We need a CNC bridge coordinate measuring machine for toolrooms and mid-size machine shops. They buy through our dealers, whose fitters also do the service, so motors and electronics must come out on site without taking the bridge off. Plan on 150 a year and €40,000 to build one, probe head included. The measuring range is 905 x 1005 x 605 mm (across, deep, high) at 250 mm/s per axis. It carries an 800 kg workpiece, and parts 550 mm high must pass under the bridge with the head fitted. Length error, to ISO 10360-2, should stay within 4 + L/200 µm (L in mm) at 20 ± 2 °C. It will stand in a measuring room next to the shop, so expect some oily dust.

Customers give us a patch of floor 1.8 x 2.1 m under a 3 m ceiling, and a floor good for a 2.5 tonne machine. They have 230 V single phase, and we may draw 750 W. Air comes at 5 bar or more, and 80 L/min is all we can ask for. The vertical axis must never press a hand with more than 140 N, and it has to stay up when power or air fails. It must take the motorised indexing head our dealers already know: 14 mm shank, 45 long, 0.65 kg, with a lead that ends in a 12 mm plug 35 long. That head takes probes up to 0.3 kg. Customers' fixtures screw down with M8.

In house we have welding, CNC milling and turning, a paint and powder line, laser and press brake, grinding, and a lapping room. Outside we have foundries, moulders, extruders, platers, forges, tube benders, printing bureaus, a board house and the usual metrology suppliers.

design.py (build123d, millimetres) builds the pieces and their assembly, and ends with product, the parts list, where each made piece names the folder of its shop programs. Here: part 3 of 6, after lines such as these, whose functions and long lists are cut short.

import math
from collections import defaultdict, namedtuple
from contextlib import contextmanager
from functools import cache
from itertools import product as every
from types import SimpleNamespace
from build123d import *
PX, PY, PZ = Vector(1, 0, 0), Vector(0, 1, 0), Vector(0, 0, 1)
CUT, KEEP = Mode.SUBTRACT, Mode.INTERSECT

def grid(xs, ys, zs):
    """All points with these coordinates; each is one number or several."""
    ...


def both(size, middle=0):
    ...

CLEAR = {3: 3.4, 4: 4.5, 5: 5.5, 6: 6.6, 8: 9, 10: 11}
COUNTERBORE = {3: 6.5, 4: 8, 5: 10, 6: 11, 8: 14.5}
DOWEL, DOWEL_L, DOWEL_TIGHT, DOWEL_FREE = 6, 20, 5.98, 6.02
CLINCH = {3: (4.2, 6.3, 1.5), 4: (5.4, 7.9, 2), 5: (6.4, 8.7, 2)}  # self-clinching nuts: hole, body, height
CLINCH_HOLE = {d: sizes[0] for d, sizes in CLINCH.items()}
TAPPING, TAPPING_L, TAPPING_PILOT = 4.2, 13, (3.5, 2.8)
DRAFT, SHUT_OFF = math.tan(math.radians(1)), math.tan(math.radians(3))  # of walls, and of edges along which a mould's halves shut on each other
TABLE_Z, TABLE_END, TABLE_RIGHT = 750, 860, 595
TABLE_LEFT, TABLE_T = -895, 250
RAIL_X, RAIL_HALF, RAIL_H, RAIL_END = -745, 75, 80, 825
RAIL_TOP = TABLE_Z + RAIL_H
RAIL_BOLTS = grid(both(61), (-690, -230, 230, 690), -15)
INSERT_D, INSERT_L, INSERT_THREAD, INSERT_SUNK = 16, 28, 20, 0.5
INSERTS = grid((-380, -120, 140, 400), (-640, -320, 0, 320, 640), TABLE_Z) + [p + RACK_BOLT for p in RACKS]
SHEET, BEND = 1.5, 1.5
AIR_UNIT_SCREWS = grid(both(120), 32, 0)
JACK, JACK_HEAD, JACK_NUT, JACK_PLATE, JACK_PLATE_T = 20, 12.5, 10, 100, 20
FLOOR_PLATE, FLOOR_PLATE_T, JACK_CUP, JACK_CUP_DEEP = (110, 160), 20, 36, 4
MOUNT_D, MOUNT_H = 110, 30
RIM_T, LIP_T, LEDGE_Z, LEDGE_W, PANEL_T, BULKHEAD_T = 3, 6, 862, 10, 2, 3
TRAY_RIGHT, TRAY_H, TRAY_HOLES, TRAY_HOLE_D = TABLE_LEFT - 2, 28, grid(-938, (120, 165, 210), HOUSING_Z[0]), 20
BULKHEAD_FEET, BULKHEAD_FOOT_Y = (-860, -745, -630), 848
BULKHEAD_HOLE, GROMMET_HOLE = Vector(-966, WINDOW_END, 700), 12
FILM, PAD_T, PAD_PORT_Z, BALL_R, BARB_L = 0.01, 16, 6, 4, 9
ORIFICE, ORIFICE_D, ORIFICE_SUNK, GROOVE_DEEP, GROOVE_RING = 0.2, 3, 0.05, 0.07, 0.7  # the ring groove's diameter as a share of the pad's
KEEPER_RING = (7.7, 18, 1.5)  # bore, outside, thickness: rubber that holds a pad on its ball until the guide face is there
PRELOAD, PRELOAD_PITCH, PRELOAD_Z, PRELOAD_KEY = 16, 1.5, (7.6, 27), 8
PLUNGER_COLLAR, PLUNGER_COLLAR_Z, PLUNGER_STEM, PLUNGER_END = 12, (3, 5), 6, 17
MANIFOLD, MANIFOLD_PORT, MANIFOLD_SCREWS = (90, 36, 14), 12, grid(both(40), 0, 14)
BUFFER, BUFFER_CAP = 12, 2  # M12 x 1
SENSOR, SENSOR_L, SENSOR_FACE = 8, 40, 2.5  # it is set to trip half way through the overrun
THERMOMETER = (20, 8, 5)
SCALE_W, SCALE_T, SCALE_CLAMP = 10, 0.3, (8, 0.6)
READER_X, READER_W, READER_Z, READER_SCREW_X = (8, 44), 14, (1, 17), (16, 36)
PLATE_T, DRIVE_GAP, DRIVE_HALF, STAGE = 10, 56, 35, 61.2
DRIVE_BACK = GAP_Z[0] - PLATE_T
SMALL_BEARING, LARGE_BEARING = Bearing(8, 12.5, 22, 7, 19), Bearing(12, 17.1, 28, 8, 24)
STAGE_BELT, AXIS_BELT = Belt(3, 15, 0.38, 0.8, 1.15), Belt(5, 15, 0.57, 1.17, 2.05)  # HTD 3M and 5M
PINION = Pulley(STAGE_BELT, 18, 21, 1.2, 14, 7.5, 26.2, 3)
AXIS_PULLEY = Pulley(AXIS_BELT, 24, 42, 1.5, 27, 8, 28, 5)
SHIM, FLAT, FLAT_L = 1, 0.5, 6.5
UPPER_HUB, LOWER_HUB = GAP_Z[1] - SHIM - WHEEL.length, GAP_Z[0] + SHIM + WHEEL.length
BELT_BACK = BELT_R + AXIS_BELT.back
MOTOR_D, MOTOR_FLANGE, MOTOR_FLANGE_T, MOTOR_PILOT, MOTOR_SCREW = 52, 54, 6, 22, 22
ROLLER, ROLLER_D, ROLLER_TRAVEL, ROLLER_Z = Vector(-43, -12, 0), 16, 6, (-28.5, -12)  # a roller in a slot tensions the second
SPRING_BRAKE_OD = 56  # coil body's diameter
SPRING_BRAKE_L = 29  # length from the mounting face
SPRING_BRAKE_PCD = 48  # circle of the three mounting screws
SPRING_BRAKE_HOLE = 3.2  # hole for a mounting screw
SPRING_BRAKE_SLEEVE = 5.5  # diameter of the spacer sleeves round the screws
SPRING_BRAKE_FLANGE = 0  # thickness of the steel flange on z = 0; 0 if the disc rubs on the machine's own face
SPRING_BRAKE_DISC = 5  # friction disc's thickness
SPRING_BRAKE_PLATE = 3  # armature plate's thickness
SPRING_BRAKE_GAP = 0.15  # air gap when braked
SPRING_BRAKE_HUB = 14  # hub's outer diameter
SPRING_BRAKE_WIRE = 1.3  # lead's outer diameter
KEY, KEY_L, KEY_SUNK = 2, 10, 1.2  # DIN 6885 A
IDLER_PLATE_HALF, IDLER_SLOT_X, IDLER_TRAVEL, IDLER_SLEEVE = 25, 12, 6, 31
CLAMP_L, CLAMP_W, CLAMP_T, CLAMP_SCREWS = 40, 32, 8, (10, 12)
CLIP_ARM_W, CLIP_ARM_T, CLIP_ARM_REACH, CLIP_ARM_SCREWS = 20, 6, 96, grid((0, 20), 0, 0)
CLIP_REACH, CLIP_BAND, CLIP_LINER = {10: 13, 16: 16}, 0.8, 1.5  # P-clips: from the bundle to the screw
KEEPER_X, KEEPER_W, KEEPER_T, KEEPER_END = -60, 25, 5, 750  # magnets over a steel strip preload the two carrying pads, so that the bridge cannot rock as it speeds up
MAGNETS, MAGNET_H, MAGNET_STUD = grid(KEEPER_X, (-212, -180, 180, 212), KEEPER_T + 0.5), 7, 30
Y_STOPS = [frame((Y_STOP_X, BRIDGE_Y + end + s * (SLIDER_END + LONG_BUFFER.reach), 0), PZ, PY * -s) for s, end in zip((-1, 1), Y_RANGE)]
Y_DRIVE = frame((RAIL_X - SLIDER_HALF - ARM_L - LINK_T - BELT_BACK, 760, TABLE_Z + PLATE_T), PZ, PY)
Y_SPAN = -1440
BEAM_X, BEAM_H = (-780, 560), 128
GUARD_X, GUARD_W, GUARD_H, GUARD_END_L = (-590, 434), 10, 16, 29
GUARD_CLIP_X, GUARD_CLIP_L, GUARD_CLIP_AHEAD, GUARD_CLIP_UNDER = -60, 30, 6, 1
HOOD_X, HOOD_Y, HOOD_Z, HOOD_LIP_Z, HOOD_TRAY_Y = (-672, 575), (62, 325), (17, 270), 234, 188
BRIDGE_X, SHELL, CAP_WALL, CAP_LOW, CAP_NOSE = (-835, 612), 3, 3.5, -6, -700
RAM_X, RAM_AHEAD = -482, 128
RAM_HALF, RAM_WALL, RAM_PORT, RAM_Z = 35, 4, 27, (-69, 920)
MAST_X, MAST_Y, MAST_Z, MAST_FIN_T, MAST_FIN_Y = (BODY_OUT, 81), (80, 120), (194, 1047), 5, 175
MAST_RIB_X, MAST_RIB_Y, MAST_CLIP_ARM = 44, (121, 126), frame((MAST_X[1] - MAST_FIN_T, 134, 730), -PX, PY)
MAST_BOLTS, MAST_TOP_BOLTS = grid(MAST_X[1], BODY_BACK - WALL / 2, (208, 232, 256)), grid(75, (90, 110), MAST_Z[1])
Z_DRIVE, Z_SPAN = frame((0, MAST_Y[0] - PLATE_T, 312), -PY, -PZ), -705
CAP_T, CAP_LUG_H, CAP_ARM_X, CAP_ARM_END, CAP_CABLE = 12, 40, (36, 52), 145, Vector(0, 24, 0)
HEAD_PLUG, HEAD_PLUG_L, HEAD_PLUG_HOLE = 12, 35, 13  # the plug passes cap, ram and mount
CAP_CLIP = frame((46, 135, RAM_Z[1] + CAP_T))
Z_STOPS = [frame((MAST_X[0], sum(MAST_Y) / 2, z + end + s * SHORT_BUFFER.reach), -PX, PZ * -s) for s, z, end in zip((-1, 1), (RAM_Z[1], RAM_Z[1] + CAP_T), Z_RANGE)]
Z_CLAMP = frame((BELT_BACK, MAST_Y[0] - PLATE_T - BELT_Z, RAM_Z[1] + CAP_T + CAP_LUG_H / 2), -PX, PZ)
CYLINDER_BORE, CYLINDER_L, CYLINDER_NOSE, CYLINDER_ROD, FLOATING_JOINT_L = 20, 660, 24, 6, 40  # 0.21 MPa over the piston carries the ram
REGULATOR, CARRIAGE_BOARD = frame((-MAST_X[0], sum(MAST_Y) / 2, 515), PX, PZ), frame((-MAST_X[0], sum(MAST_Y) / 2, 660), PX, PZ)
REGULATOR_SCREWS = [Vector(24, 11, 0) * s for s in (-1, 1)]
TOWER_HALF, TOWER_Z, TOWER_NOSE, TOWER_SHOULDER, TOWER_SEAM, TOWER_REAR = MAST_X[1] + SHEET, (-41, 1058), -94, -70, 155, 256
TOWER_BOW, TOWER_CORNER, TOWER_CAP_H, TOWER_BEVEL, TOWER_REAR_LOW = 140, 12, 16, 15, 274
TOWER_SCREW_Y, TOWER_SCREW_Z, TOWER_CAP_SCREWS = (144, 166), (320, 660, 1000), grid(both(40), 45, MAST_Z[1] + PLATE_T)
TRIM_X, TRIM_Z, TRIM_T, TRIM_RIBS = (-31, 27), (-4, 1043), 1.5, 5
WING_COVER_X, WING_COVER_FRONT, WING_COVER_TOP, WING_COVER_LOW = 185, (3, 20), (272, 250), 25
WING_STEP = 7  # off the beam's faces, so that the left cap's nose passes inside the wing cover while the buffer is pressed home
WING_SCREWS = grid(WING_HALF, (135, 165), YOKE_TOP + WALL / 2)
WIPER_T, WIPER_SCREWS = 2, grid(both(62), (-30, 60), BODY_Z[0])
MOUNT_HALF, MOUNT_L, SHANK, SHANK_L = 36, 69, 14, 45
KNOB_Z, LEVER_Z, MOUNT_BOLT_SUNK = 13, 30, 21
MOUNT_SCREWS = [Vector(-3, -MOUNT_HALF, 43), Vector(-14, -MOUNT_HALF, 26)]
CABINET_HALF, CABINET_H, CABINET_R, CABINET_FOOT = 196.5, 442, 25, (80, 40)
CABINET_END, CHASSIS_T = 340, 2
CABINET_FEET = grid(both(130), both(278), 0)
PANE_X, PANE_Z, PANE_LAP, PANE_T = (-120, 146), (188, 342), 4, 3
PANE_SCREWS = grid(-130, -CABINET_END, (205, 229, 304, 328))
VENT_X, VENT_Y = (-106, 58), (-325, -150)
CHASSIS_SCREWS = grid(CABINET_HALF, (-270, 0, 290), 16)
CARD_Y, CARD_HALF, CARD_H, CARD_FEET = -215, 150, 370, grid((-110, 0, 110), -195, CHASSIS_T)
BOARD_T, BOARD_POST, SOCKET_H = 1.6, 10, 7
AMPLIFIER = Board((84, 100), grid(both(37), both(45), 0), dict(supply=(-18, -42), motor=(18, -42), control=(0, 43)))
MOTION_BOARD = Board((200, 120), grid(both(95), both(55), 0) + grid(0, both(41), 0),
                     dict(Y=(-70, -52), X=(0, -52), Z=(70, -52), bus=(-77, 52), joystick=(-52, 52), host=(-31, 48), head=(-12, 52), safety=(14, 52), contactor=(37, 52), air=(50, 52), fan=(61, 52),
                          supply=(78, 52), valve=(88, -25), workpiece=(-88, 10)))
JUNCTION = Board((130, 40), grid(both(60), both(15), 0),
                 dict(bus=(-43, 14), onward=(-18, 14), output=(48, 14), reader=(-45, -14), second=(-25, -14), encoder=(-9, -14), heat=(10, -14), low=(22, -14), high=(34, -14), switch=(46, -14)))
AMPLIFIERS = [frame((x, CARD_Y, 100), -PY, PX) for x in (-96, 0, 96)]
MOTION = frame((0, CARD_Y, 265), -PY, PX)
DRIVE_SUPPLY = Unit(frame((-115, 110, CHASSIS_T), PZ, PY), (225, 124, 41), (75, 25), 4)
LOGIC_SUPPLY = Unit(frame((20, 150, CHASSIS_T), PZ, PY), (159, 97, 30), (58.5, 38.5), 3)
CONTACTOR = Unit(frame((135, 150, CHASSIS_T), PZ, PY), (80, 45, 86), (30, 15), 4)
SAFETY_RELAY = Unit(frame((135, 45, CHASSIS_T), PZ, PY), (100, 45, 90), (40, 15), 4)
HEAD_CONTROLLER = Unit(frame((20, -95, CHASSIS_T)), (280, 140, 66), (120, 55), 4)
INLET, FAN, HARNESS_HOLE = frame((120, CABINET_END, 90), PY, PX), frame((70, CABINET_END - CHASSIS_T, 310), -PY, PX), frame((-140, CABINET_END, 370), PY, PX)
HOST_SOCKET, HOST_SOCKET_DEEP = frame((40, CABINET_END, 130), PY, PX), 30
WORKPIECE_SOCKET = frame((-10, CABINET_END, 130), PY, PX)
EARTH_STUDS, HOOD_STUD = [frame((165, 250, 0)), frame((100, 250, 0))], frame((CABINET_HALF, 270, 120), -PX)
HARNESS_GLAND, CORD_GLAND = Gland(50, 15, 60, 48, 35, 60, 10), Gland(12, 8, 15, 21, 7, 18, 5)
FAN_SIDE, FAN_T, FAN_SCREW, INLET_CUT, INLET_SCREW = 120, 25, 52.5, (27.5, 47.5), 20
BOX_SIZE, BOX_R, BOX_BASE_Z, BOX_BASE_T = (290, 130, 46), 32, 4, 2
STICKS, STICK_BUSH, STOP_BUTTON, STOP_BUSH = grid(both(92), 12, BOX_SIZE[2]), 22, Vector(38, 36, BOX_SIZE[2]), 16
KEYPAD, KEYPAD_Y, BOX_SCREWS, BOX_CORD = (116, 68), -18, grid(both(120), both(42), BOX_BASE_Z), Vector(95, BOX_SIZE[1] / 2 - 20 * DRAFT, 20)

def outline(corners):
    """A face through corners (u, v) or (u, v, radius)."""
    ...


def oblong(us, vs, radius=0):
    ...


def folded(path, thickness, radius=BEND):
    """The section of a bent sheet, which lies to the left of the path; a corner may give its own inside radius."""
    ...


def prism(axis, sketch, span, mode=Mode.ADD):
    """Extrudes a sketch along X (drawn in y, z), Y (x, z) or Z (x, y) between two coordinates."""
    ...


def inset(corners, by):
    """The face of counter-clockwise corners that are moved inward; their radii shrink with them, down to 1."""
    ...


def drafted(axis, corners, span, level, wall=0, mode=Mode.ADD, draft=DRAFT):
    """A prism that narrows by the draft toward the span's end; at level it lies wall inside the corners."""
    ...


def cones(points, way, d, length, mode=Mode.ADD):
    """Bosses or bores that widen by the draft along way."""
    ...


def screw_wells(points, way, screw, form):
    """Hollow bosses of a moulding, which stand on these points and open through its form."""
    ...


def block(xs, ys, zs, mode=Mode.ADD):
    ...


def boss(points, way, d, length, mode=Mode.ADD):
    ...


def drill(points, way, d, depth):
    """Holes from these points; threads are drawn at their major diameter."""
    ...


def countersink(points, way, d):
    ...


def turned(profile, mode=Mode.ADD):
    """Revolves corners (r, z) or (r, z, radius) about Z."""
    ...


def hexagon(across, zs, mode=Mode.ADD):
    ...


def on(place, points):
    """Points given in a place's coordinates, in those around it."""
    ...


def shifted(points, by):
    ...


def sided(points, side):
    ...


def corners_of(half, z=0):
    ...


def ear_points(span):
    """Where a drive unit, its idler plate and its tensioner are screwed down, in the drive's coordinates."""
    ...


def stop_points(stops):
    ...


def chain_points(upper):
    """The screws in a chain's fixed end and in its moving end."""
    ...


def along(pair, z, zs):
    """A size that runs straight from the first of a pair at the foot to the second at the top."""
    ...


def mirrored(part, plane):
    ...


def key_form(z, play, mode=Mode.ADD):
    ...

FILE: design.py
def mast(side):
    inner, outer, fin = side * MAST_X[0], side * MAST_X[1], side * (MAST_X[1] - MAST_FIN_T)
    plain = [(fin, MAST_Y[1], 3), (inner, MAST_Y[1], 1)]
    ribbed = [(fin, MAST_RIB_Y[1], 3), (-MAST_RIB_X, MAST_RIB_Y[1], 1), (-MAST_RIB_X, MAST_RIB_Y[0], 1), (inner, MAST_RIB_Y[0], 1)]  # the left one carries the Z belt's tension
    with BuildPart() as part:
        prism("Z", outline([(inner, MAST_Y[0], 0.5), (outer, MAST_Y[0], 0.5), (outer, MAST_FIN_Y, 1), (fin, MAST_FIN_Y, 1)] + (plain if side > 0 else ribbed)), MAST_Z)
        drill(sided(MAST_BOLTS, side), PX * -side, CLEAR[6], MAST_X[1] - MAST_X[0])
        countersink(sided(MAST_BOLTS, side), PX * -side, 13.44)
        drill(sided(MAST_TOP_BOLTS, side), -PZ, 5, 12)
        drill(grid(outer, TOWER_SCREW_Y, TOWER_SCREW_Z), PX * -side, 4, MAST_FIN_T)
        if side > 0:
            drill(stop_points(Z_STOPS), PX, 5, MAST_X[1] - MAST_X[0])
            drill(on(MAST_CLIP_ARM, CLIP_ARM_SCREWS), PX, 4, MAST_FIN_T)
        else:
            drill(on(Z_DRIVE, ear_points(Z_SPAN)), PY, 5, 12)
            drill(on(REGULATOR, REGULATOR_SCREWS), -PX, 4, MAST_X[1] - MAST_X[0])
            drill(on(CARRIAGE_BOARD, JUNCTION.holes), -PX, 3, MAST_X[1] - MAST_X[0])
    return part.part


def make_left_mast():
    return mast(-1)


def make_right_mast():
    return mast(1)


def make_tower_plate():
    w = MAST_X[1] - 0.5
    with BuildPart() as plate:
        prism("Z", outline([(-w, MAST_Y[1], 3), (-w, MAST_Y[0] - 10, 10), (-20, -20, 15), (20, -20, 15), (w, MAST_Y[0] - 10, 10), (w, MAST_Y[1], 3)]), (0, PLATE_T))
        drill([(p.X * side, p.Y, 0) for p in MAST_TOP_BOLTS for side in (-1, 1)], PZ, CLEAR[5], PLATE_T)
        drill([(0, 0, 0)], PZ, CYLINDER_ROD, PLATE_T)
        drill([(p.X, p.Y, 0) for p in TOWER_CAP_SCREWS], PZ, 4, PLATE_T)
    return plate.part


def tower_path(rear):
    """The bowed front: an arc between two slopes whose corner lies ahead of the nose."""
    slope = math.radians(25)
    peak = TOWER_NOSE - (TOWER_BOW + SHEET) * (1 / math.cos(slope) - 1)
    shoulder = peak + TOWER_HALF * math.tan(slope)
    return [(-TOWER_HALF, rear), (-TOWER_HALF, shoulder, TOWER_CORNER), (0, peak, TOWER_BOW), (TOWER_HALF, shoulder, TOWER_CORNER), (TOWER_HALF, rear)]


def tower_plan(rear):
    return [(p[0], p[1], p[2] + SHEET) if len(p) > 2 else p for p in tower_path(rear)]


def make_tower_cover():
    with BuildPart() as form:
        prism("Z", outline(tower_plan(TOWER_SEAM - 0.3)), TOWER_Z)
        walls = form.faces().filter_by(lambda f: abs(f.normal_at().Z) < 0.1).sort_by(Axis.Y)[:-1]
    with BuildPart() as arch:
        prism("X", outline([(TOWER_NOSE - 1, TOWER_Z[0] + TOWER_BEVEL), (TOWER_NOSE - 1, TOWER_Z[0]), (TOWER_SHOULDER, TOWER_Z[0])]), both(TOWER_HALF))
    with BuildPart() as cover:
        thicken(Shell([(wall - arch.part).face() for wall in walls]), -SHEET)
        prism("X", outline([(96, TOWER_Z[0]), (96, WING_COVER_LOW + 2), (84, WING_COVER_LOW + 2), (84, 185, 5), (TOWER_SEAM, 185), (TOWER_SEAM, TOWER_Z[0])]), both(TOWER_HALF + 1), CUT)  # clears the wings
        for side in (-1, 1):
            drill(grid(side * TOWER_HALF, TOWER_SCREW_Y[0], TOWER_SCREW_Z), PX * -side, CLEAR[4], SHEET)
    return cover.part


def make_tower_rear_cover():
    with BuildPart() as cover:
        prism("Z", folded([(TOWER_HALF, TOWER_SEAM), (TOWER_HALF, TOWER_REAR), (-TOWER_HALF, TOWER_REAR), (-TOWER_HALF, TOWER_SEAM)], SHEET, 2.5), (TOWER_REAR_LOW, TOWER_Z[1]))
        for side in (-1, 1):
            drill(grid(side * TOWER_HALF, TOWER_SCREW_Y[1], TOWER_SCREW_Z), PX * -side, CLEAR[4], SHEET)
    return cover.part


TOWER_CAP_POSTS = shifted(TOWER_CAP_SCREWS, PZ * -TOWER_Z[1])


@cache
def tower_cap_form(wall=0):
    """The outside of the cap, or with wall its inside, which runs on below its rim."""
    high, plan = TOWER_CAP_H, [corner if len(corner) > 2 or wall else (*corner, 4) for corner in tower_plan(TOWER_REAR)]
    with BuildPart() as form:
        drafted("Z", plan, (-2 * wall, high - wall), 0, wall)
        bevel = Vector(TOWER_SHOULDER - TOWER_NOSE + 1, TOWER_BEVEL)
        low, top = Vector(TOWER_SHOULDER, high) - bevel * 2, Vector(TOWER_SHOULDER, high) + bevel
        prism("X", inset([(low.X, low.Y), (400, low.Y), (400, top.Y), (top.X, top.Y)], wall), both(TOWER_HALF + 1), KEEP)
        if wall:
            fillet(form.edges(), wall / 2)
    return form.part


def make_tower_cap():
    with BuildPart() as cap:
        add(tower_cap_form())
        add(tower_cap_form(SHELL), mode=CUT)
        screw_wells(TOWER_CAP_POSTS, PZ, 4, tower_cap_form() + Pos(0, 0, -5) * tower_cap_form())
    return cap.part


def make_tower_trim():
    r, width = TOWER_BOW + SHEET, (TRIM_X[1] - TRIM_X[0]) / TRIM_RIBS
    with BuildPart() as trim:
        with BuildSketch():
            with Locations((0, r)):
                Circle(r + TRIM_T)
                Circle(r, mode=CUT)
                with Locations(*[(x, -math.sqrt((r + TRIM_T + 0.7) ** 2 - x * x)) for x in (TRIM_X[0] + width * k for k in range(1, TRIM_RIBS))]):
                    Circle(1.2, mode=CUT)
            add(oblong(TRIM_X, both(20)), mode=KEEP)
        extrude(amount=TRIM_Z[1] - TRIM_Z[0])
    return trim.part


@cache
def wing_form(wall=0):
    """The outside of the right wing cover, or with wall its inside; both run on past its rear edge."""
    inner, outer, low, beyond = TOWER_HALF + 0.3, WING_COVER_X, WING_COVER_LOW, RAM_AHEAD + HOOD_Y[0] + 40
    start, rise = inner - 2 * wall, DRAFT * (outer - inner)
    front, top = (along(pair, start, (inner, outer)) for pair in (WING_COVER_FRONT, WING_COVER_TOP))
    section = [(start, low), (outer, low + rise, 4), (outer, WING_COVER_TOP[1], 5), (start, top)]
    with BuildPart() as form:
        prism("Z", inset([(start, front), (outer, WING_COVER_FRONT[1], 6), (outer, beyond), (start, beyond)], wall), (low - 5, top + 5))
        prism("Y", inset([corner[:2] for corner in section] if wall else section, wall), (-5, beyond + 5), KEEP)
        if wall:
            fillet(form.edges(), wall / 2)
    return form.part


def wing_step():
    """Where the wing cover steps back before the beam and the left cap's nose. This edge leans for the mould"""
    step, beam, far = RAM_AHEAD - WING_STEP, BEAM_H + WING_STEP, 300
    with BuildPart() as room:
        drafted("X", [(step, -50), (far, -50), (far, beam), (step, beam)], (TOWER_HALF, WING_COVER_X), WING_COVER_X, draft=SHUT_OFF)
    return room.part


@cache
def make_right_wing_cover():
    rear, far = RAM_AHEAD + HOOD_Y[0] - 2, 300
    with BuildPart() as cover:
        add(wing_form())
        prism("Z", outline([(TOWER_HALF, rear - DRAFT * (WING_COVER_X - TOWER_HALF)), (WING_COVER_X, rear), (WING_COVER_X, far), (TOWER_HALF, far)]), (0, far), CUT)
        add(wing_step(), mode=CUT)
        add(wing_form(SHELL), mode=CUT)
        screw_wells(WING_SCREWS, PX, 4, wing_form())
    return cover.part


def make_left_wing_cover():
    return mirrored(make_right_wing_cover(), Plane.YZ)


def make_ram_wiper_plate():
    with BuildPart() as plate:
        prism("Z", outline([(-78, 94, 3), (-78, -62, 5), (-40, -78, 20), (40, -78, 20), (78, -62, 5), (78, 94, 3)]), (-WIPER_T, 0))
        prism("Z", oblong(both(RAM_HALF + 3), both(RAM_HALF + 3), 2), (-WIPER_T, 0), CUT)
        drill([(p.X, p.Y, 0) for p in WIPER_SCREWS], -PZ, CLEAR[4], WIPER_T)
    return plate.part


RAM_PORTS = corners_of((RAM_PORT, RAM_PORT))


def ram_core():
    far, near = RAM_HALF - RAM_WALL, RAM_PORT - 5
    return outline([(p.X, p.Y, 2) for k in range(4) for p in (Vector(*c).rotate(Axis.Z, 90 * k) for c in ((far, near), (near, near), (near, far)))])


def make_ram():
    length = RAM_Z[1] - RAM_Z[0]
    with BuildPart() as ram:
        block(both(RAM_HALF), both(RAM_HALF), (0, length))
        prism("Z", ram_core(), (0, length), CUT)
        drill(RAM_PORTS, PZ, 5, 14)
        drill(shifted(RAM_PORTS, PZ * length), -PZ, 5, 14)
    return ram.part


def make_ram_cap():
    h, lug, (near, far) = RAM_HALF, MAST_Y[0] - PLATE_T - 2, CAP_ARM_X
    with BuildPart() as cap:
        prism("Z", outline([(-h, -h, 3), (h, -h, 3), (far, 0, 10), (far, CAP_ARM_END, 3), (near, CAP_ARM_END, 3), (near, lug), (BELT_BACK, lug), (BELT_BACK, h, 7), (-h, h, 3)]), (0, CAP_T))
        block((BELT_BACK, near), (h - 1, lug), (CAP_T, CAP_T + CAP_LUG_H))  # takes the belt
        drill([(near - 4.6, lug + 4.6, 0)], PZ, 13, CAP_T + CAP_LUG_H)  # relief for the cutter
        drill(RAM_PORTS, PZ, CLEAR[5], CAP_T)
        drill([(0, 0, 0)], PZ, CYLINDER_NOSE, CAP_T)
        drill([CAP_CABLE], PZ, HEAD_PLUG_HOLE, CAP_T)
        drill([CAP_CLIP.position - PZ * RAM_Z[1]], -PZ, 5, CAP_T)
        drill(on(Pos(0, 0, -RAM_Z[1]) * Z_CLAMP, corners_of(CLAMP_SCREWS)), PX, 4, 9)
    return cap.part


def make_head_mount():
    h = MOUNT_HALF
    with BuildPart() as mount:
        block(both(h), both(h), (0, MOUNT_L))
        chamfer(mount.edges().filter_by(Axis.Z), 3)
        drill([(0, 0, 0)], PZ, SHANK, MOUNT_L)  # 14 H7 for the head's shank
        countersink([(0, 0, 0)], PZ, SHANK + 1)
        drill([CAP_CABLE], PZ, HEAD_PLUG_HOLE, MOUNT_L)
        drill(MOUNT_SCREWS, PY, 3, 8)
        drill(RAM_PORTS, PZ, CLEAR[5], MOUNT_L)
        drill(RAM_PORTS, PZ, COUNTERBORE[5], MOUNT_BOLT_SUNK)
        drill([(h, 0, KNOB_Z)], -PX, 6, h - 3)
        drill([(-h, 0, LEVER_Z)], PX, 6, h - 3)
    return mount.part

# ---------------------------------------------------------------- Cabinet and joystick box
FLOOR_UNITS = (DRIVE_SUPPLY, LOGIC_SUPPLY, CONTACTOR, SAFETY_RELAY, HEAD_CONTROLLER)


def hood_path():
    return [(-CABINET_HALF, CABINET_END), (-CABINET_HALF, -CABINET_END), (CABINET_HALF, -CABINET_END), (CABINET_HALF, CABINET_END)]


def make_cabinet_hood():
    with BuildPart() as hood:
        prism("Z", folded(hood_path(), SHEET, CABINET_R - SHEET), (0, CABINET_H - SHEET))
        prism("Y", oblong(PANE_X, PANE_Z, 2), both(5, -CABINET_END), CUT)
        drill(PANE_SCREWS, PY, CLEAR[3], SHEET)
        drill([HOOD_STUD.position], -PX, 4, SHEET)
        for side in (-1, 1):
            drill(sided(CHASSIS_SCREWS, side), PX * -side, CLEAR[4], SHEET)
    return hood.part


def make_cabinet_top():
    with BuildPart() as top:
        prism("Z", outline([(*p, r) for p, r in zip(hood_path(), (0, CABINET_R, CABINET_R, 0))]), (-SHEET, 0))
        with BuildSketch():
            with Locations((sum(VENT_X) / 2, sum(VENT_Y) / 2)), GridLocations(76, 14, 2, 11):
                SlotOverall(68, 8)
        extrude(amount=-SHEET, mode=CUT)
    return top.part


def make_filter_mat():
    with BuildPart() as mat:
        prism("Z", oblong(VENT_X, VENT_Y, 3), (0, 3))
    return mat.part


def make_cabinet_pane():
    with BuildPart() as pane:
        prism("Y", oblong((PANE_SCREWS[0].X - 8, PANE_X[1] + PANE_LAP + 6), both((PANE_Z[1] - PANE_Z[0]) / 2 + PANE_LAP + 6, sum(PANE_Z) / 2), 3), (0, PANE_T))
        drill([(p.X, 0, p.Z) for p in PANE_SCREWS], PY, 4.2, PANE_T)
    return pane.part


def make_pane_clamp():
    with BuildPart() as clamp:
        prism("Y", oblong(both(7), PANE_Z, 2), (0, PANE_T))
        drill([(0, 0, p.Z) for p in PANE_SCREWS], PY, 3, PANE_T)
    return clamp.part


def make_cabinet_chassis():
    t, side, rear = CHASSIS_T, CABINET_HALF - SHEET, CABINET_END
    edge = side - 2 * t
    with BuildPart() as chassis:
        prism("Z", outline([(-edge, rear - 20), (-edge, 3 - rear, 22), (edge, 3 - rear, 22), (edge, rear - 20)]), (0, t))
        prism("Y", folded([(-side, 28), (-side, 0), (side, 0), (side, 28)], t, t), both(rear - 30))
        prism("X", folded([(rear - 30, 0), (rear, 0), (rear, CABINET_H - 2 * SHEET)], t, t), both(edge))
        for s in (-1, 1):
            drill(sided(CHASSIS_SCREWS, s), PX * -s, CLINCH_HOLE[4], t + SHEET)
        drill(CABINET_FEET, PZ, CLEAR[8], t)
        drill(CARD_FEET, -PZ, CLINCH_HOLE[4], t)
        drill([stud.position for stud in EARTH_STUDS], PZ, 4, t)
        for unit in FLOOR_UNITS:
            drill(on(unit.place, corners_of(unit.holes)), -PZ, CLEAR[unit.screw], t)
        drill(on(FAN, corners_of((FAN_SCREW, FAN_SCREW))), PY, CLINCH_HOLE[4], t)
        drill(on(INLET, grid(both(INLET_SCREW), 0, 0)), -PY, CLINCH_HOLE[3], t)
        drill([HARNESS_HOLE.position], -PY, HARNESS_GLAND.d + 0.3, t)
        drill([HOST_SOCKET.position], -PY, STICK_BUSH + 0.3, t)
        drill([WORKPIECE_SOCKET.position], -PY, STOP_BUSH + 0.3, t)
        with BuildSketch(Plane(INLET)):
            RectangleRounded(*INLET_CUT, 1)  # IEC 60320 C14 inlet with switch and fuse
        with BuildSketch(Plane(FAN)):
            for k in range(-5, 6):  # finger-safe grille
                with Locations((0, 10 * k)):
                    SlotOverall(2 * round(math.sqrt(57 ** 2 - (10 * abs(k) + 3) ** 2)), 6)
        extrude(amount=-t, mode=CUT)
    return chassis.part


def make_card_plate():
    t = CHASSIS_T
    with BuildPart() as plate:
        prism("X", folded([(CARD_Y, CARD_H), (CARD_Y, t), (CARD_Y + 32, t)], t, t), both(CARD_HALF))
        drill(CARD_FEET, PZ, CLEAR[4], t)
        drill([p for place in AMPLIFIERS for p in on(place, AMPLIFIER.holes)] + on(MOTION, MOTION_BOARD.holes), PY, CLINCH_HOLE[3], t)
    return plate.part


def bare_board(board):
    with BuildPart() as part:
        Box(*board.size, BOARD_T, align=(Align.CENTER, Align.CENTER, Align.MIN))
        drill(board.holes, PZ, 3.2, BOARD_T)
    return part.part


def make_servo_amplifier():
    return bare_board(AMPLIFIER)


def make_motion_board():
    return bare_board(MOTION_BOARD)


def make_junction_board():
    return bare_board(JUNCTION)


BOX_PLAN = [(p.X * BOX_SIZE[0] / 2, p.Y * BOX_SIZE[1] / 2, BOX_R) for p in (-PX - PY, PX - PY, PX + PY, PY - PX)]


@cache
def box_form(wall=0):
    with BuildPart() as form:
        drafted("Z", BOX_PLAN, (0, BOX_SIZE[2] - wall), 0, wall)
        fillet(form.edges().group_by(Axis.Z)[-1], 12 - wall)
    return form.part


def make_joystick_case():
    high, posts = BOX_SIZE[2], shifted(BOX_SCREWS, PZ * BOX_BASE_T)
    with BuildPart() as case:
        add(box_form())
        add(box_form(SHELL), mode=CUT)
        cones(posts, PZ, 2 * TAPPING, high - posts[0].Z - 2)
        with Locations(*posts):
            Cone(*(d / 2 for d in TAPPING_PILOT), high - SHELL - posts[0].Z, align=(Align.CENTER, Align.CENTER, Align.MIN), mode=CUT)
        drill(STICKS, -PZ, STICK_BUSH + 0.3, SHELL)
        drill([STOP_BUTTON], -PZ, STOP_BUSH + 0.2, SHELL)
        block(both(12), both(2, KEYPAD_Y), (high - SHELL, high), CUT)  # the keypad's tail
        drill([BOX_CORD + PY], -PY, CORD_GLAND.d + 0.4, SHELL + 2)
    return case.part


def make_joystick_base():
    with BuildPart() as base:
        prism("Z", inset(BOX_PLAN, SHELL + 0.5), (0, BOX_BASE_T))
        drill([(p.X, p.Y, 0) for p in BOX_SCREWS], PZ, CLEAR[4], BOX_BASE_T)
    return base.part


# ---------------------------------------------------------------- Standard parts
CAP_HEAD = {3: (5.5, 2.5), 4: (7, 3), 5: (8.5, 4), 6: (10, 5), 8: (13, 6), 10: (16, 8)}  # ISO 4762: head, key
BUTTON_HEAD = {3: (5.7, 1.65, 2), 4: (7.6, 2.2, 2.5), 5: (9.5, 2.75, 3)}  # ISO 7380: head, height, key
THIN_NUT = {6: (10, 3.2), 10: (16, 5), 16: (24, 8), 20: (30, JACK_NUT)}  # ISO 4035: across flats, height
GROMMETS = dict(Tray=(TRAY_HOLE_D, 15, RIM_T, 25), Bulkhead=(GROMMET_HOLE, 8, BULKHEAD_T, 16))  # hole, bore, panel, flange
STANDOFF = {3: (5.5, 6), 4: (7, 8)}  # across flats, length of thread


def shank(d, length):
    return [(0, -length), (0.4 * d, -length), (d / 2, 0.1 * d - length)]


def make_cap_screw(d, length):
    head, key = CAP_HEAD[d]
    with BuildPart() as screw:
        turned(shank(d, length) + [(d / 2, 0), (head / 2, 0), (head / 2, 0.9 * d), (0.45 * head, d), (0, d)])
        hexagon(key, (0.45 * d, d), CUT)
    return screw.part


def make_button_screw(d, length):
    head, height, key = BUTTON_HEAD[d]
    with BuildPart() as screw:
        turned(shank(d, length) + [(d / 2, 0), (head / 2, 0), (head / 2, 0.15 * height), (0.42 * head, 0.55 * height), (0.27 * head, height), (0, height)])
        hexagon(key, (0.4 * height, height), CUT)
    return screw.part


def make_countersunk_screw(d, length):
    with BuildPart() as screw:
        turned(shank(d, length) + [(d / 2, -0.62 * d), (1.12 * d, 0), (0, 0)])
        hexagon(2 * d / 3, (-0.4 * d, 0), CUT)
    return screw.part


def make_set_screw(d, length):
    with BuildPart() as screw:
        turned(shank(d, length) + [(d / 2, 0), (0, 0)])
        hexagon(d / 2, (-0.4 * d, 0), CUT)
    return screw.part


def make_tapping_screw():
    with BuildPart() as screw:
        turned([(0, -TAPPING_L), (0.4, -TAPPING_L), (TAPPING / 2, 3.4 - TAPPING_L), (TAPPING / 2, 0), (4, 0), (4, 2), (2.6, 3.5), (0, 3.5)])
        block(both(2.2), both(0.5), (1.6, 3.5), CUT)
        block(both(0.5), both(2.2), (1.6, 3.5), CUT)
    return screw.part


def make_hexagon_bolt(d, length):
    with BuildPart() as bolt:
        turned(shank(d, length) + [(d / 2, 0), (0, 0)])
        hexagon(THIN_NUT[d][0], (0, JACK_HEAD))
    return bolt.part


def make_lock_nut(d):
    across, height = THIN_NUT[d]
    with BuildPart() as nut:
        hexagon(across, (0, height))
        drill([(0, 0, 0)], PZ, d, height)
    return nut.part


def ring(bore, outside, zs):
    with BuildPart() as part:
        turned([(bore / 2, zs[0]), (outside / 2, zs[0]), (outside / 2, zs[1]), (bore / 2, zs[1])])
    return part.part


def make_nylon_nut():
    with BuildPart() as nut:
        hexagon(7, (0, 3.2))
        turned([(0, 3.2), (3.3, 3.2), (3.3, 4.5), (2.8, 5), (0, 5)])
        drill([(0, 0, 0)], PZ, 4, 5)
    return nut.part


def make_washer():
    return ring(5.3, 10, (0, 1))


def make_clinch_nut(d):
    hole, body, height = CLINCH[d]
    with BuildPart() as nut:
        turned([(d / 2, -0.9), (hole / 2, -0.9), (hole / 2, 0), (body / 2, 0), (body / 2, height), (d / 2, height)])
    return nut.part


def make_clinch_standoff(sheet):
    return ring(3, CLINCH_HOLE[3], (0, sheet + BOARD_POST))


def make_earth_stud():
    with BuildPart() as stud:
        turned([(0, 0), (2, 0), (2, 9.5), (1.55, 10), (0, 10)])
    return stud.part


def make_key():
    with BuildPart() as key:
        key_form(0, 0.01)
    return key.part


def make_dowel():
    with BuildPart() as dowel:
        Cylinder(DOWEL / 2, DOWEL_L, align=(Align.CENTER, Align.CENTER, Align.MIN))
        chamfer(dowel.edges().filter_by(GeomType.CIRCLE), 0.5)
    return dowel.part


def make_standoff(d, length):
    across, thread = STANDOFF[d]
    with BuildPart() as standoff:
        hexagon(across, (0, length))
        boss([(0, 0, 0)], -PZ, d, thread)
        drill([(0, 0, length)], -PZ, d, thread)
    return standoff.part


def make_inner_ring(bearing):
    return ring(bearing.bore, bearing.ring, (0, bearing.width))


def make_outer_ring(bearing):
    return ring(bearing.ring + 0.1, bearing.outside, (0, bearing.width))


def make_shim(bearing):
    return ring(bearing.bore, bearing.bore + 4, (0, SHIM))


def make_grommet(hole, bore, panel, flange):
    r, lip, back = hole / 2, flange / 2, -panel - 2
    with BuildPart() as grommet:
        turned([(bore / 2, 2, 0.4), (lip, 2, 0.8), (lip, 0, 0.8), (r, 0), (r, -panel), (r + 1, -panel), (r - 0.5, back), (bore / 2, back, 0.4)])  # a tapered lip snaps through
    return grommet.part


def gland_thread(gland):
    return [Thread(gland.d, [(0, 0, 0)], -PZ, gland.thread, 1.5, True)]


def make_gland(gland):
    r, top = gland.across / 2, gland.height
    with BuildPart() as body:
        tap(gland_thread(gland))
        hexagon(gland.across, (0, top / 4))
        turned([(0, 0), (gland.d / 2, 0), (gland.d / 2, 0.4 * top), (r, 0.4 * top), (r, top, r / 3), (0, top)])
        drill([(0, 0, top)], -PZ, gland.bore, top + gland.thread)
    return body.part


def make_gland_nut(gland):
    with BuildPart() as nut:
        hexagon(gland.nut, (0, gland.nut_t))
        drill([(0, 0, 0)], PZ, gland.d, gland.nut_t)
    return nut.part


def clip_centre(d):
    return Vector(CLIP_REACH[d], 0, d / 2 + CLIP_LINER + CLIP_BAND)


def make_cable_clip(d):
    """Origin: under its screw. The bundle runs along y."""
    centre = clip_centre(d)
    with BuildPart() as clip:
        block((-6, centre.X), both(6), (0, 2 * CLIP_BAND))
        boss([centre - PY * 6], PY, 2 * centre.Z - 0.1, 12)
        drill([centre - PY * 6], PY, d, 12)
        drill([(0, 0, 0)], PZ, 5.3, 2 * CLIP_BAND)
    return clip.part


def make_ring_terminal():
    with BuildPart() as terminal:
        prism("Z", oblong(both(4), (-4, 9), 3.5), (0, 0.8))
        boss([(0, 7, 2.2)], PY, 4.4, 11)
        drill([(0, 0, 0)], PZ, 4.3, 0.8)
    return terminal.part


# ---------------------------------------------------------------- Bought: granite, air parts and scales
RAIL = Pos(RAIL_X, 0, RAIL_TOP)
Thread = namedtuple("Thread", "d points way depth pitch male", defaults=(None, False))
TABLE_THREADS = [Thread(8, [(RAIL_X + p.X, p.Y, TABLE_Z) for p in RAIL_BOLTS], -PZ, 20), Thread(6, grid(BULKHEAD_FEET, both(BULKHEAD_FOOT_Y), TABLE_Z), -PZ, 16),
                 Thread(5, on(Y_DRIVE, ear_points(Y_SPAN)), -PZ, 14)]
RAIL_THREADS = [Thread(5, stop_points(Y_STOPS), -PZ, 12)]
READER_THREADS = [Thread(3, grid(READER_SCREW_X, 0, READER_Z[1]), -PZ, 8)]
MOUNT_CUP = 3.5
PLUGGED = {"Y": [(3, -1), (3, 1), (5, 1)], "X": [], "Z": [(0, -1)]}  # the manifolds' spare ports: number and side
MAGNET_THREADS = [Thread(6, [(0, 0, MAGNET_H)], PZ, MAGNET_STUD, male=True)]
Y_SCALE, X_SCALE, Z_SCALE = (-270, 824), (-440, 522), (250, 916)
CYLINDER_TOP, CYLINDER_PORT, PISTON_Z, REGULATOR_SIDE = CAP_T + 18, 10, (295, 310), 36
MANIFOLD_SUNK = 4.5


def tap(threads):
    for thread in threads:
        (boss if thread.male else drill)(thread.points, thread.way, thread.d, thread.depth)


def barbs(points, way, hose=4):
    """Tails for polyurethane hose, 4 x 2.5 or 6 x 4."""
    tail, bore = {4: (3, 1.8), 6: (4.6, 3.2)}[hose]
    boss(points, way, hose + 2, 3)
    boss(points, way, tail, BARB_L)
    drill(shifted(points, way * -3), way, bore, BARB_L + 3)


def make_granite_table():
    with BuildPart() as table:
        block((TABLE_LEFT, TABLE_RIGHT), both(TABLE_END), (TABLE_Z - TABLE_T, TABLE_Z))
        chamfer(table.edges(), 2)
        drill(INSERTS, -PZ, INSERT_D, INSERT_L + INSERT_SUNK)
        tap(TABLE_THREADS)
    return table.part


def make_granite_rail():
    with BuildPart() as rail:
        block(both(RAIL_HALF), both(RAIL_END), (-RAIL_H, 0))
        chamfer(rail.edges().group_by(Axis.Z)[-1], 1.5)
        drill(RAIL_BOLTS, -PZ, CLEAR[8], RAIL_H)
        drill(RAIL_BOLTS, PZ, COUNTERBORE[8], RAIL_H)
        tap(RAIL_THREADS)
    return rail.part


def make_table_mount():
    with BuildPart() as mount:
        turned([(0, MOUNT_CUP), (JACK_CUP / 2, MOUNT_CUP), (JACK_CUP / 2, 0), (MOUNT_D / 2 - 12, 0), (MOUNT_D / 2, 14, 4), (MOUNT_D / 2, MOUNT_H), (0, MOUNT_H)])
    return mount.part


def make_hose_barb():
    with BuildPart() as barb:
        hexagon(7, (0, 3))
        boss([(0, 0, 0)], -PZ, 5, 4)
        barbs([(0, 0, 0)], PZ)
        drill([(0, 0, 0)], -PZ, 1.8, 4)
    return barb.part


def make_orifice():
    r, top = ORIFICE_D / 2 - 0.02, PAD_PORT_Z - 2.5
    with BuildPart() as insert:
        turned([(ORIFICE / 2, ORIFICE_SUNK), (r, ORIFICE_SUNK), (r, top), (0.6, top), (0.6, 1), (ORIFICE / 2, 0.6)])
    return insert.part


def make_pad_keeper():
    bore, outside, t = KEEPER_RING
    return ring(bore, outside, (0, t))


def make_pot_magnet():
    with BuildPart() as magnet:
        boss([(0, 0, 0)], PZ, KEEPER_W, MAGNET_H)
        tap(MAGNET_THREADS)
        hexagon(3, both(3, MAGNET_H + MAGNET_STUD), CUT)
    return magnet.part


def make_disc_springs(springs):
    """Discs in series, as the preload screw presses them: series C from 0.8 to 0.52, B from 0.85 to 0.65, A from 1 to 0.87."""
    low, high, t = PLUNGER_COLLAR_Z[1], PRELOAD_Z[0], springs.t
    step, bore, outside = (high - low) / springs.count, 3.1, 6.25
    with BuildPart() as stack:
        for k in range(springs.count):
            inner, outer = (step - t, 0)[::1 if k % 2 else -1]
            turned([(r, low + k * step + z) for r, z in ((bore, inner), (bore + 0.3, inner), (outside - 0.3, outer), (outside, outer),
                                                        (outside, outer + t), (outside - 0.3, outer + t), (bore + 0.3, inner + t), (bore, inner + t))])
    return stack.part


def manifold_port(k, side):
    return Vector(MANIFOLD_PORT * (k - 2.5), side * MANIFOLD[1] / 2, MANIFOLD[2] / 2)


def make_manifold(axis):
    """The first port of each side takes the feed hose."""
    length, width, height = MANIFOLD
    with BuildPart() as manifold:
        block(both(length / 2), both(width / 2), (0, height))
        for k, side in every(range(6), (-1, 1)):
            if (k, side) in PLUGGED[axis]:
                boss([manifold_port(k, side)], PY * side, 7, 2.5)
            else:
                barbs([manifold_port(k, side)], PY * side, 4 if k else 6)
        block(both(33), both(width / 2 - 2), both(2, height / 2), CUT)  # the gallery
        drill(MANIFOLD_SCREWS, -PZ, CLEAR[4], height)
        drill(MANIFOLD_SCREWS, -PZ, COUNTERBORE[4], MANIFOLD_SUNK)
    return manifold.part


AIR_UNIT_HALF, AIR_UNIT_AXIS = 135, 34


def make_air_unit():
    z = AIR_UNIT_AXIS
    with BuildPart() as unit:
        prism("Z", oblong(both(AIR_UNIT_HALF), (-20, 42), 4), (0, 3))
        for x in (-108, -54, 0, 54, 108):  # shut-off valve, two filters, regulator, solenoid valve
            prism("Y", oblong(both(25, x), (3, z + 25), 6), both(22))
        boss([(-AIR_UNIT_HALF - BARB_L, 0, z)], PX, 14, 2 * (AIR_UNIT_HALF + BARB_L))
        boss([(-108, 22, z)], PY, 30, 24)
        for x in (-54, 0):
            boss([(x, -22, z)], -PY, 42, 95)
            boss([(x, -117, z)], -PY, 12, 16)
        boss([(54, -22, z)], -PY, 36, 48)
        boss([(54, 0, z + 25)], PZ, 42, 24)  # gauge
        block(both(15, 108), (22, 66), both(12, z))  # coil
        block(both(15, 108), (-62, -22), both(15, z))  # pressure switch
        drill(AIR_UNIT_SCREWS, PZ, CLEAR[5], 3)
    return unit.part


def make_balance_regulator():
    h = REGULATOR_SIDE / 2
    with BuildPart() as regulator:
        prism("Z", oblong(both(30), both(h), 3), (0, 3))
        prism("Z", oblong(both(h), both(h), 4), (3, REGULATOR_SIDE))
        turned([(0, REGULATOR_SIDE), (16, REGULATOR_SIDE), (10, 60), (13, 60), (13, 76, 2), (0, 76)])
        for side in (-1, 1):
            barbs([(side * h, 0, h)], PX * side)
        drill(REGULATOR_SCREWS, PZ, CLEAR[4], 3)
    return regulator.part


def make_balance_cylinder():
    bore, nose, rod = CYLINDER_BORE / 2, CYLINDER_NOSE / 2, CYLINDER_ROD / 2 + 0.03
    with BuildPart() as barrel:
        turned([(1.5, -CYLINDER_L), (bore + 1, -CYLINDER_L), (bore + 1, -14), (nose + 2, -14), (nose + 2, 0), (nose, 0), (nose, CAP_T), (nose - 1, CAP_T), (nose - 1, CYLINDER_TOP),
                (rod, CYLINDER_TOP), (rod, CYLINDER_TOP - 5), (rod + 1.5, CYLINDER_TOP - 5), (rod + 1.5, -5), (bore, -5), (bore, 5 - CYLINDER_L), (1.5, 5 - CYLINDER_L)])
        block((CYLINDER_PORT, nose), both(nose), (CAP_T + 2, CYLINDER_TOP), CUT)
        drill([(CYLINDER_PORT, 0, CAP_T + 9)], -PX, 5, CYLINDER_PORT)
    return barrel.part


def make_balance_rod():
    piston, rod, top = CYLINDER_BORE / 2 - 0.03, CYLINDER_ROD / 2, MAST_Z[1]
    with BuildPart() as part:
        turned([(0, PISTON_Z[0]), (piston, PISTON_Z[0]), (piston, PISTON_Z[1]), (rod, PISTON_Z[1]), (rod, top - FLOATING_JOINT_L), (6, top - FLOATING_JOINT_L), (6, top - 26),
                (11, top - 22), (11, top), (rod, top), (rod, top + PLATE_T), (0, top + PLATE_T)])
    return part.part


def make_scale(span):
    with BuildPart() as scale:
        block(span, both(SCALE_W / 2), (0, SCALE_T))
        for end, inward in zip(span, (1, -1)):  # bonded end clamps make the tape grow with what carries it
            block((end, end + inward * SCALE_CLAMP[0]), both(SCALE_W / 2), (0, SCALE_CLAMP[1]))
    return scale.part


def make_scale_reader():
    with BuildPart() as reader:
        prism("Z", oblong(READER_X, both(READER_W / 2), 2), READER_Z)
        block(both(6, sum(READER_X) / 2), both(4), both(0.5, READER_Z[0]), CUT)  # window
        tap(READER_THREADS)
    return reader.part


def make_guard_end():
    with BuildPart() as end:
        prism("Y", outline([(0, 0), (GUARD_END_L, 0), (GUARD_END_L, -GUARD_H, 3), (0, -GUARD_H)]), (0, GUARD_W))
    return end.part


def make_guard_clip():
    ahead, low = -GUARD_CLIP_AHEAD, -GUARD_H - GUARD_CLIP_UNDER
    with BuildPart() as clip:
        prism("X", outline([(0, 0), (ahead, 0, 1), (ahead, low, 2), (GUARD_W, low), (GUARD_W, -GUARD_H), (0, -GUARD_H)]), both(GUARD_CLIP_L / 2))
    return clip.part


def make_temperature_sensor():
    length, width, height = THERMOMETER
    with BuildPart() as sensor:
        prism("Z", oblong(both(length / 2), both(width / 2), 2), (0, height))
    return sensor.part


def buffer_threads(buffer):
    return [Thread(BUFFER, [(0, 0, 0)], -PZ, buffer.tail, 1, True)]


def make_buffer(buffer):
    cap = buffer.reach - BUFFER_CAP
    with BuildPart() as part:
        tap(buffer_threads(buffer))
        hexagon(BUFFER + 2, (0, 3))
        boss([(0, 0, 0)], PZ, BUFFER, cap - buffer.stroke)
        turned([(0, 0), (2, 0), (2, cap), (4.5, cap), (4.5, buffer.reach, 1), (0, buffer.reach)])
    return part.part


def make_limit_switch():
    with BuildPart() as switch:
        boss([(0, 0, SENSOR_FACE)], -PZ, SENSOR, SENSOR_L)
        hexagon(12, (0, SENSOR_FACE))
    return switch.part


# ---------------------------------------------------------------- Bought: drive parts, chains and bellows
CHAIN_FOOT_T = 5
NUT_PLATE_THREADS = [Thread(4, chain_points(0)[0], PZ, CHAIN_FOOT_T)]


def pitch_radius(pulley):
    return pulley.teeth * pulley.belt.pitch / (2 * math.pi)


def tooth(belt, play=0):
    """Corners of a belt's tooth: along the belt, and outward from its pitch line."""
    root, tip, deep = 0.3 * belt.pitch + play, 0.15 * belt.pitch + play, belt.land + belt.tooth + play
    return [(-root, -belt.land), (-tip, -deep), (tip, -deep), (root, -belt.land)]


def toothed_rim(pulley, zs):
    r, t = pitch_radius(pulley), pulley.flange_t
    angles = [((k * pulley.belt.pitch + along_belt) / r, r + out) for k in range(pulley.teeth) for along_belt, out in tooth(pulley.belt, 0.08)]
    prism("Z", outline([(radius * math.cos(a), radius * math.sin(a)) for a, radius in angles]), zs)
    if pulley.flange:
        boss([(0, 0, zs[0]), (0, 0, zs[1] - t)], PZ, pulley.flange, t)


def pulley_threads(pulley, bore):
    return [Thread(pulley.screw, [way * (bore / 2) + PZ * (pulley.hub_l / 2)], way, (pulley.hub - bore) / 2) for way in (PX, PY)]


def make_pulley(pulley, bore, keyed=False):
    with BuildPart() as part:
        boss([(0, 0, 0)], PZ, pulley.hub, pulley.hub_l)
        toothed_rim(pulley, (pulley.hub_l, pulley.length))
        drill([(0, 0, 0)], PZ, bore, pulley.length)
        if keyed:
            block((0, bore / 2 + KEY / 2), both(KEY / 2), (0, pulley.length), CUT)
        else:
            for way in (PX, PY):
                drill([(0, 0, pulley.hub_l / 2)], way, pulley.screw, pulley.hub)
    return part.part


IDLER_Z = (SHIM + AXIS_PULLEY.hub_l, SHIM + AXIS_PULLEY.length)


def make_idler_wheel():
    with BuildPart() as wheel:
        toothed_rim(AXIS_PULLEY, IDLER_Z)
        drill([(0, 0, 0)], PZ, 12.06, IDLER_SLEEVE)
    return wheel.part


def make_idler_sleeve():
    low, high = IDLER_Z[0] - 0.1, IDLER_Z[1] + 0.1
    with BuildPart() as sleeve:
        turned([(4.1, 0), (8, 0), (8, low), (6, low), (6, high), (8, high), (8, IDLER_SLEEVE), (4.1, IDLER_SLEEVE)])
    return sleeve.part


ROLLER_THREADS = [Thread(5, [(0, 0, -PLATE_T)], -PZ, 12)]


def make_tension_roller():
    return ring(8.06, ROLLER_D, ROLLER_Z)


def make_roller_axle():
    low, high = ROLLER_Z[0] - 0.1, ROLLER_Z[1] + 0.1
    with BuildPart() as axle:
        turned([(0, low - 1.5), (6, low - 1.5), (6, low), (4, low), (4, high), (0, high)])
        hexagon(12, (high, -PLATE_T))
        tap(ROLLER_THREADS)
    return axle.part


BeltLeg = namedtuple("BeltLeg", "length centres radii angles")


def belt_path(first, second, centres, roller=None):
    """Arcs and runs of the pitch line, clockwise from the far side of a pulley at the origin, round one along x and past a roller on the belt's back."""
    wheels = [(Vector(), pitch_radius(first)), (PX * centres, pitch_radius(second))]
    if roller is not None:
        wheels.append((roller, -ROLLER_D / 2 - first.belt.back))
    legs, angle = [], math.pi

    def wrap(centre, r, to):
        turn = -((angle - to) % math.tau) if r > 0 else (to - angle) % math.tau
        legs.append(BeltLeg(abs(r * turn), (centre, centre), (r, r), (angle, angle + turn)))

    for (a, r), (b, s) in zip(wheels, wheels[1:] + wheels[:1]):
        normal = math.atan2((b - a).Y, (b - a).X) + math.acos((r - s) / (b - a).length)
        wrap(a, r, normal)
        legs.append(BeltLeg(math.sqrt((b - a).length ** 2 - (r - s) ** 2), (a, b), (r, s), (normal, normal)))
        angle = normal
    wrap(*wheels[0], math.pi)
    return legs


def belt_teeth(first, second, centres, roller=None):
    return round(sum(leg.length for leg in belt_path(first, second, centres, roller)) / first.belt.pitch)


def make_belt(first, second, centres, roller=None):
    belt, legs, teeth = first.belt, belt_path(first, second, centres, roller), belt_teeth(first, second, centres, roller)
    length = sum(leg.length for leg in legs)

    def on_leg(leg, share, out):
        centre, r, angle = (a + (b - a) * share for a, b in leg[1:])
        return centre + Vector(math.cos(angle), math.sin(angle)) * (r + out)

    def point(s, out):
        s = s * length / (teeth * belt.pitch) % length
        for leg in legs:
            if s <= leg.length:
                break
            s -= leg.length
        return on_leg(leg, s / leg.length, out)

    with BuildLine() as back:
        for k, leg in enumerate(legs):
            start, middle, end = (on_leg(leg, share, belt.back) for share in (0, 0.5, 1))
            Line(start, end) if k % 2 else ThreePointArc(start, middle, end)
    inside = Wire.make_polygon([point(k * belt.pitch + s, out) for k in range(teeth) for s, out in tooth(belt)])
    with BuildPart() as part:
        prism("Z", Face(back.wire(), [inside]), both(belt.width / 2))
    return part.part


def make_belt_clamp():
    """z = 0 is the belt's back."""
    belt, end = AXIS_BELT, CLAMP_L / 2
    grooves = [(k * belt.pitch + s, belt.back - out) for k in range(-4, 5) for s, out in tooth(belt, 0.08)]
    with BuildPart() as clamp:
        block(both(end), both(CLAMP_W / 2), (0, CLAMP_T))
        prism("Y", outline([(grooves[0][0], 0)] + grooves + [(grooves[-1][0], 0)]), both(belt.width / 2 + 0.2), CUT)
        drill(corners_of(CLAMP_SCREWS), PZ, CLEAR[4], CLAMP_T)
    return clamp.part


MOTOR_SHAFT = LOWER_HUB - DRIVE_BACK


MOTOR_THREADS = [Thread(4, corners_of((MOTOR_SCREW, MOTOR_SCREW)), -PZ, MOTOR_FLANGE_T)]


def motor_plugs(motor):
    """Power and encoder."""
    return grid(0, 32, (45 - motor.length, 12 - motor.length))


def make_servo_motor(motor):
    r, end = MOTOR_D / 2, -motor.length
    with BuildPart() as case:
        prism("Z", oblong(both(MOTOR_FLANGE / 2), both(MOTOR_FLANGE / 2), 4), (-MOTOR_FLANGE_T, 0))
        turned([(0, 2), (MOTOR_PILOT / 2 - 0.02, 2), (MOTOR_PILOT / 2 - 0.02, -1), (r, -1), (r, end + 26), (r - 2, end + 26), (r - 2, end, 3), (0, end)])
        for plug in motor_plugs(motor):
            block(both(7), (0, plug.Y), both(6, plug.Z))
        tap(MOTOR_THREADS)
        drill([(0, 0, 2)], -PZ, SMALL_BEARING.bore + 0.06, 10)
        drill([(0, 0, -8)], -PZ, 30.6, motor.length - 42)
    return case.part


def make_motor_rotor(motor):
    r = SMALL_BEARING.bore / 2
    with BuildPart() as rotor:
        boss([(0, 0, MOTOR_SHAFT)], -PZ, 2 * r, MOTOR_SHAFT + 9)
        boss([(0, 0, -8.1)], -PZ, 30, motor.length - 42.2)
        block((r - FLAT, r), both(r), (MOTOR_SHAFT - PINION.hub_l, MOTOR_SHAFT), CUT)
    return rotor.part


def spring_brake_helper(d, low, high):
    """Upright round bars where the three screws pass."""
    with BuildPart() as bars:
        with Locations(*[(SPRING_BRAKE_PCD / 2 * math.cos(math.radians(a)), SPRING_BRAKE_PCD / 2 * math.sin(math.radians(a)), (low + high) / 2) for a in (90, 210, 330)]):
            Cylinder(d / 2, high - low)
    return bars.part


def make_spring_brake_body():
    low = SPRING_BRAKE_FLANGE + SPRING_BRAKE_DISC + SPRING_BRAKE_PLATE + SPRING_BRAKE_GAP
    with BuildPart() as body:
        with Locations((0, 0, (low + SPRING_BRAKE_L) / 2)):
            Cylinder(SPRING_BRAKE_OD / 2, SPRING_BRAKE_L - low)
        chamfer(body.edges().group_by(Axis.Z)[-1], 0.01 * SPRING_BRAKE_OD)
        with Locations((0, 0, SPRING_BRAKE_L)):
            Cylinder(SPRING_BRAKE_PCD * 0.36, 1.6, mode=Mode.SUBTRACT)  # shallow recess on the back
        add(spring_brake_helper(SPRING_BRAKE_SLEEVE, 0, low + 1))
        if SPRING_BRAKE_FLANGE:
            with Locations((0, 0, SPRING_BRAKE_FLANGE / 2)):
                Cylinder(SPRING_BRAKE_OD / 2, SPRING_BRAKE_FLANGE)
        with Locations((0, 0, SPRING_BRAKE_L / 2)):
            Cylinder(SPRING_BRAKE_HUB / 2 + 0.5, SPRING_BRAKE_L, mode=Mode.SUBTRACT)
        add(spring_brake_helper(SPRING_BRAKE_HOLE, 0, SPRING_BRAKE_L), mode=Mode.SUBTRACT)
        with Locations((0, -SPRING_BRAKE_OD / 2, low + 0.3 * (SPRING_BRAKE_L - low))):
            Box(2 * SPRING_BRAKE_WIRE + 1, 6, SPRING_BRAKE_WIRE + 1, mode=Mode.SUBTRACT)  # where the leads come out
    return body.part

def make_spring_brake_plate():
    low = SPRING_BRAKE_FLANGE + SPRING_BRAKE_DISC
    with BuildPart() as plate:
        with Locations((0, 0, low + SPRING_BRAKE_PLATE / 2)):
            Cylinder(SPRING_BRAKE_OD / 2 - 0.5, SPRING_BRAKE_PLATE)
            Cylinder(SPRING_BRAKE_HUB / 2 + 0.5, SPRING_BRAKE_PLATE, mode=Mode.SUBTRACT)
        add(spring_brake_helper(SPRING_BRAKE_SLEEVE + 0.4, low, low + SPRING_BRAKE_PLATE), mode=Mode.SUBTRACT)  # it slides on the sleeves
    return plate.part
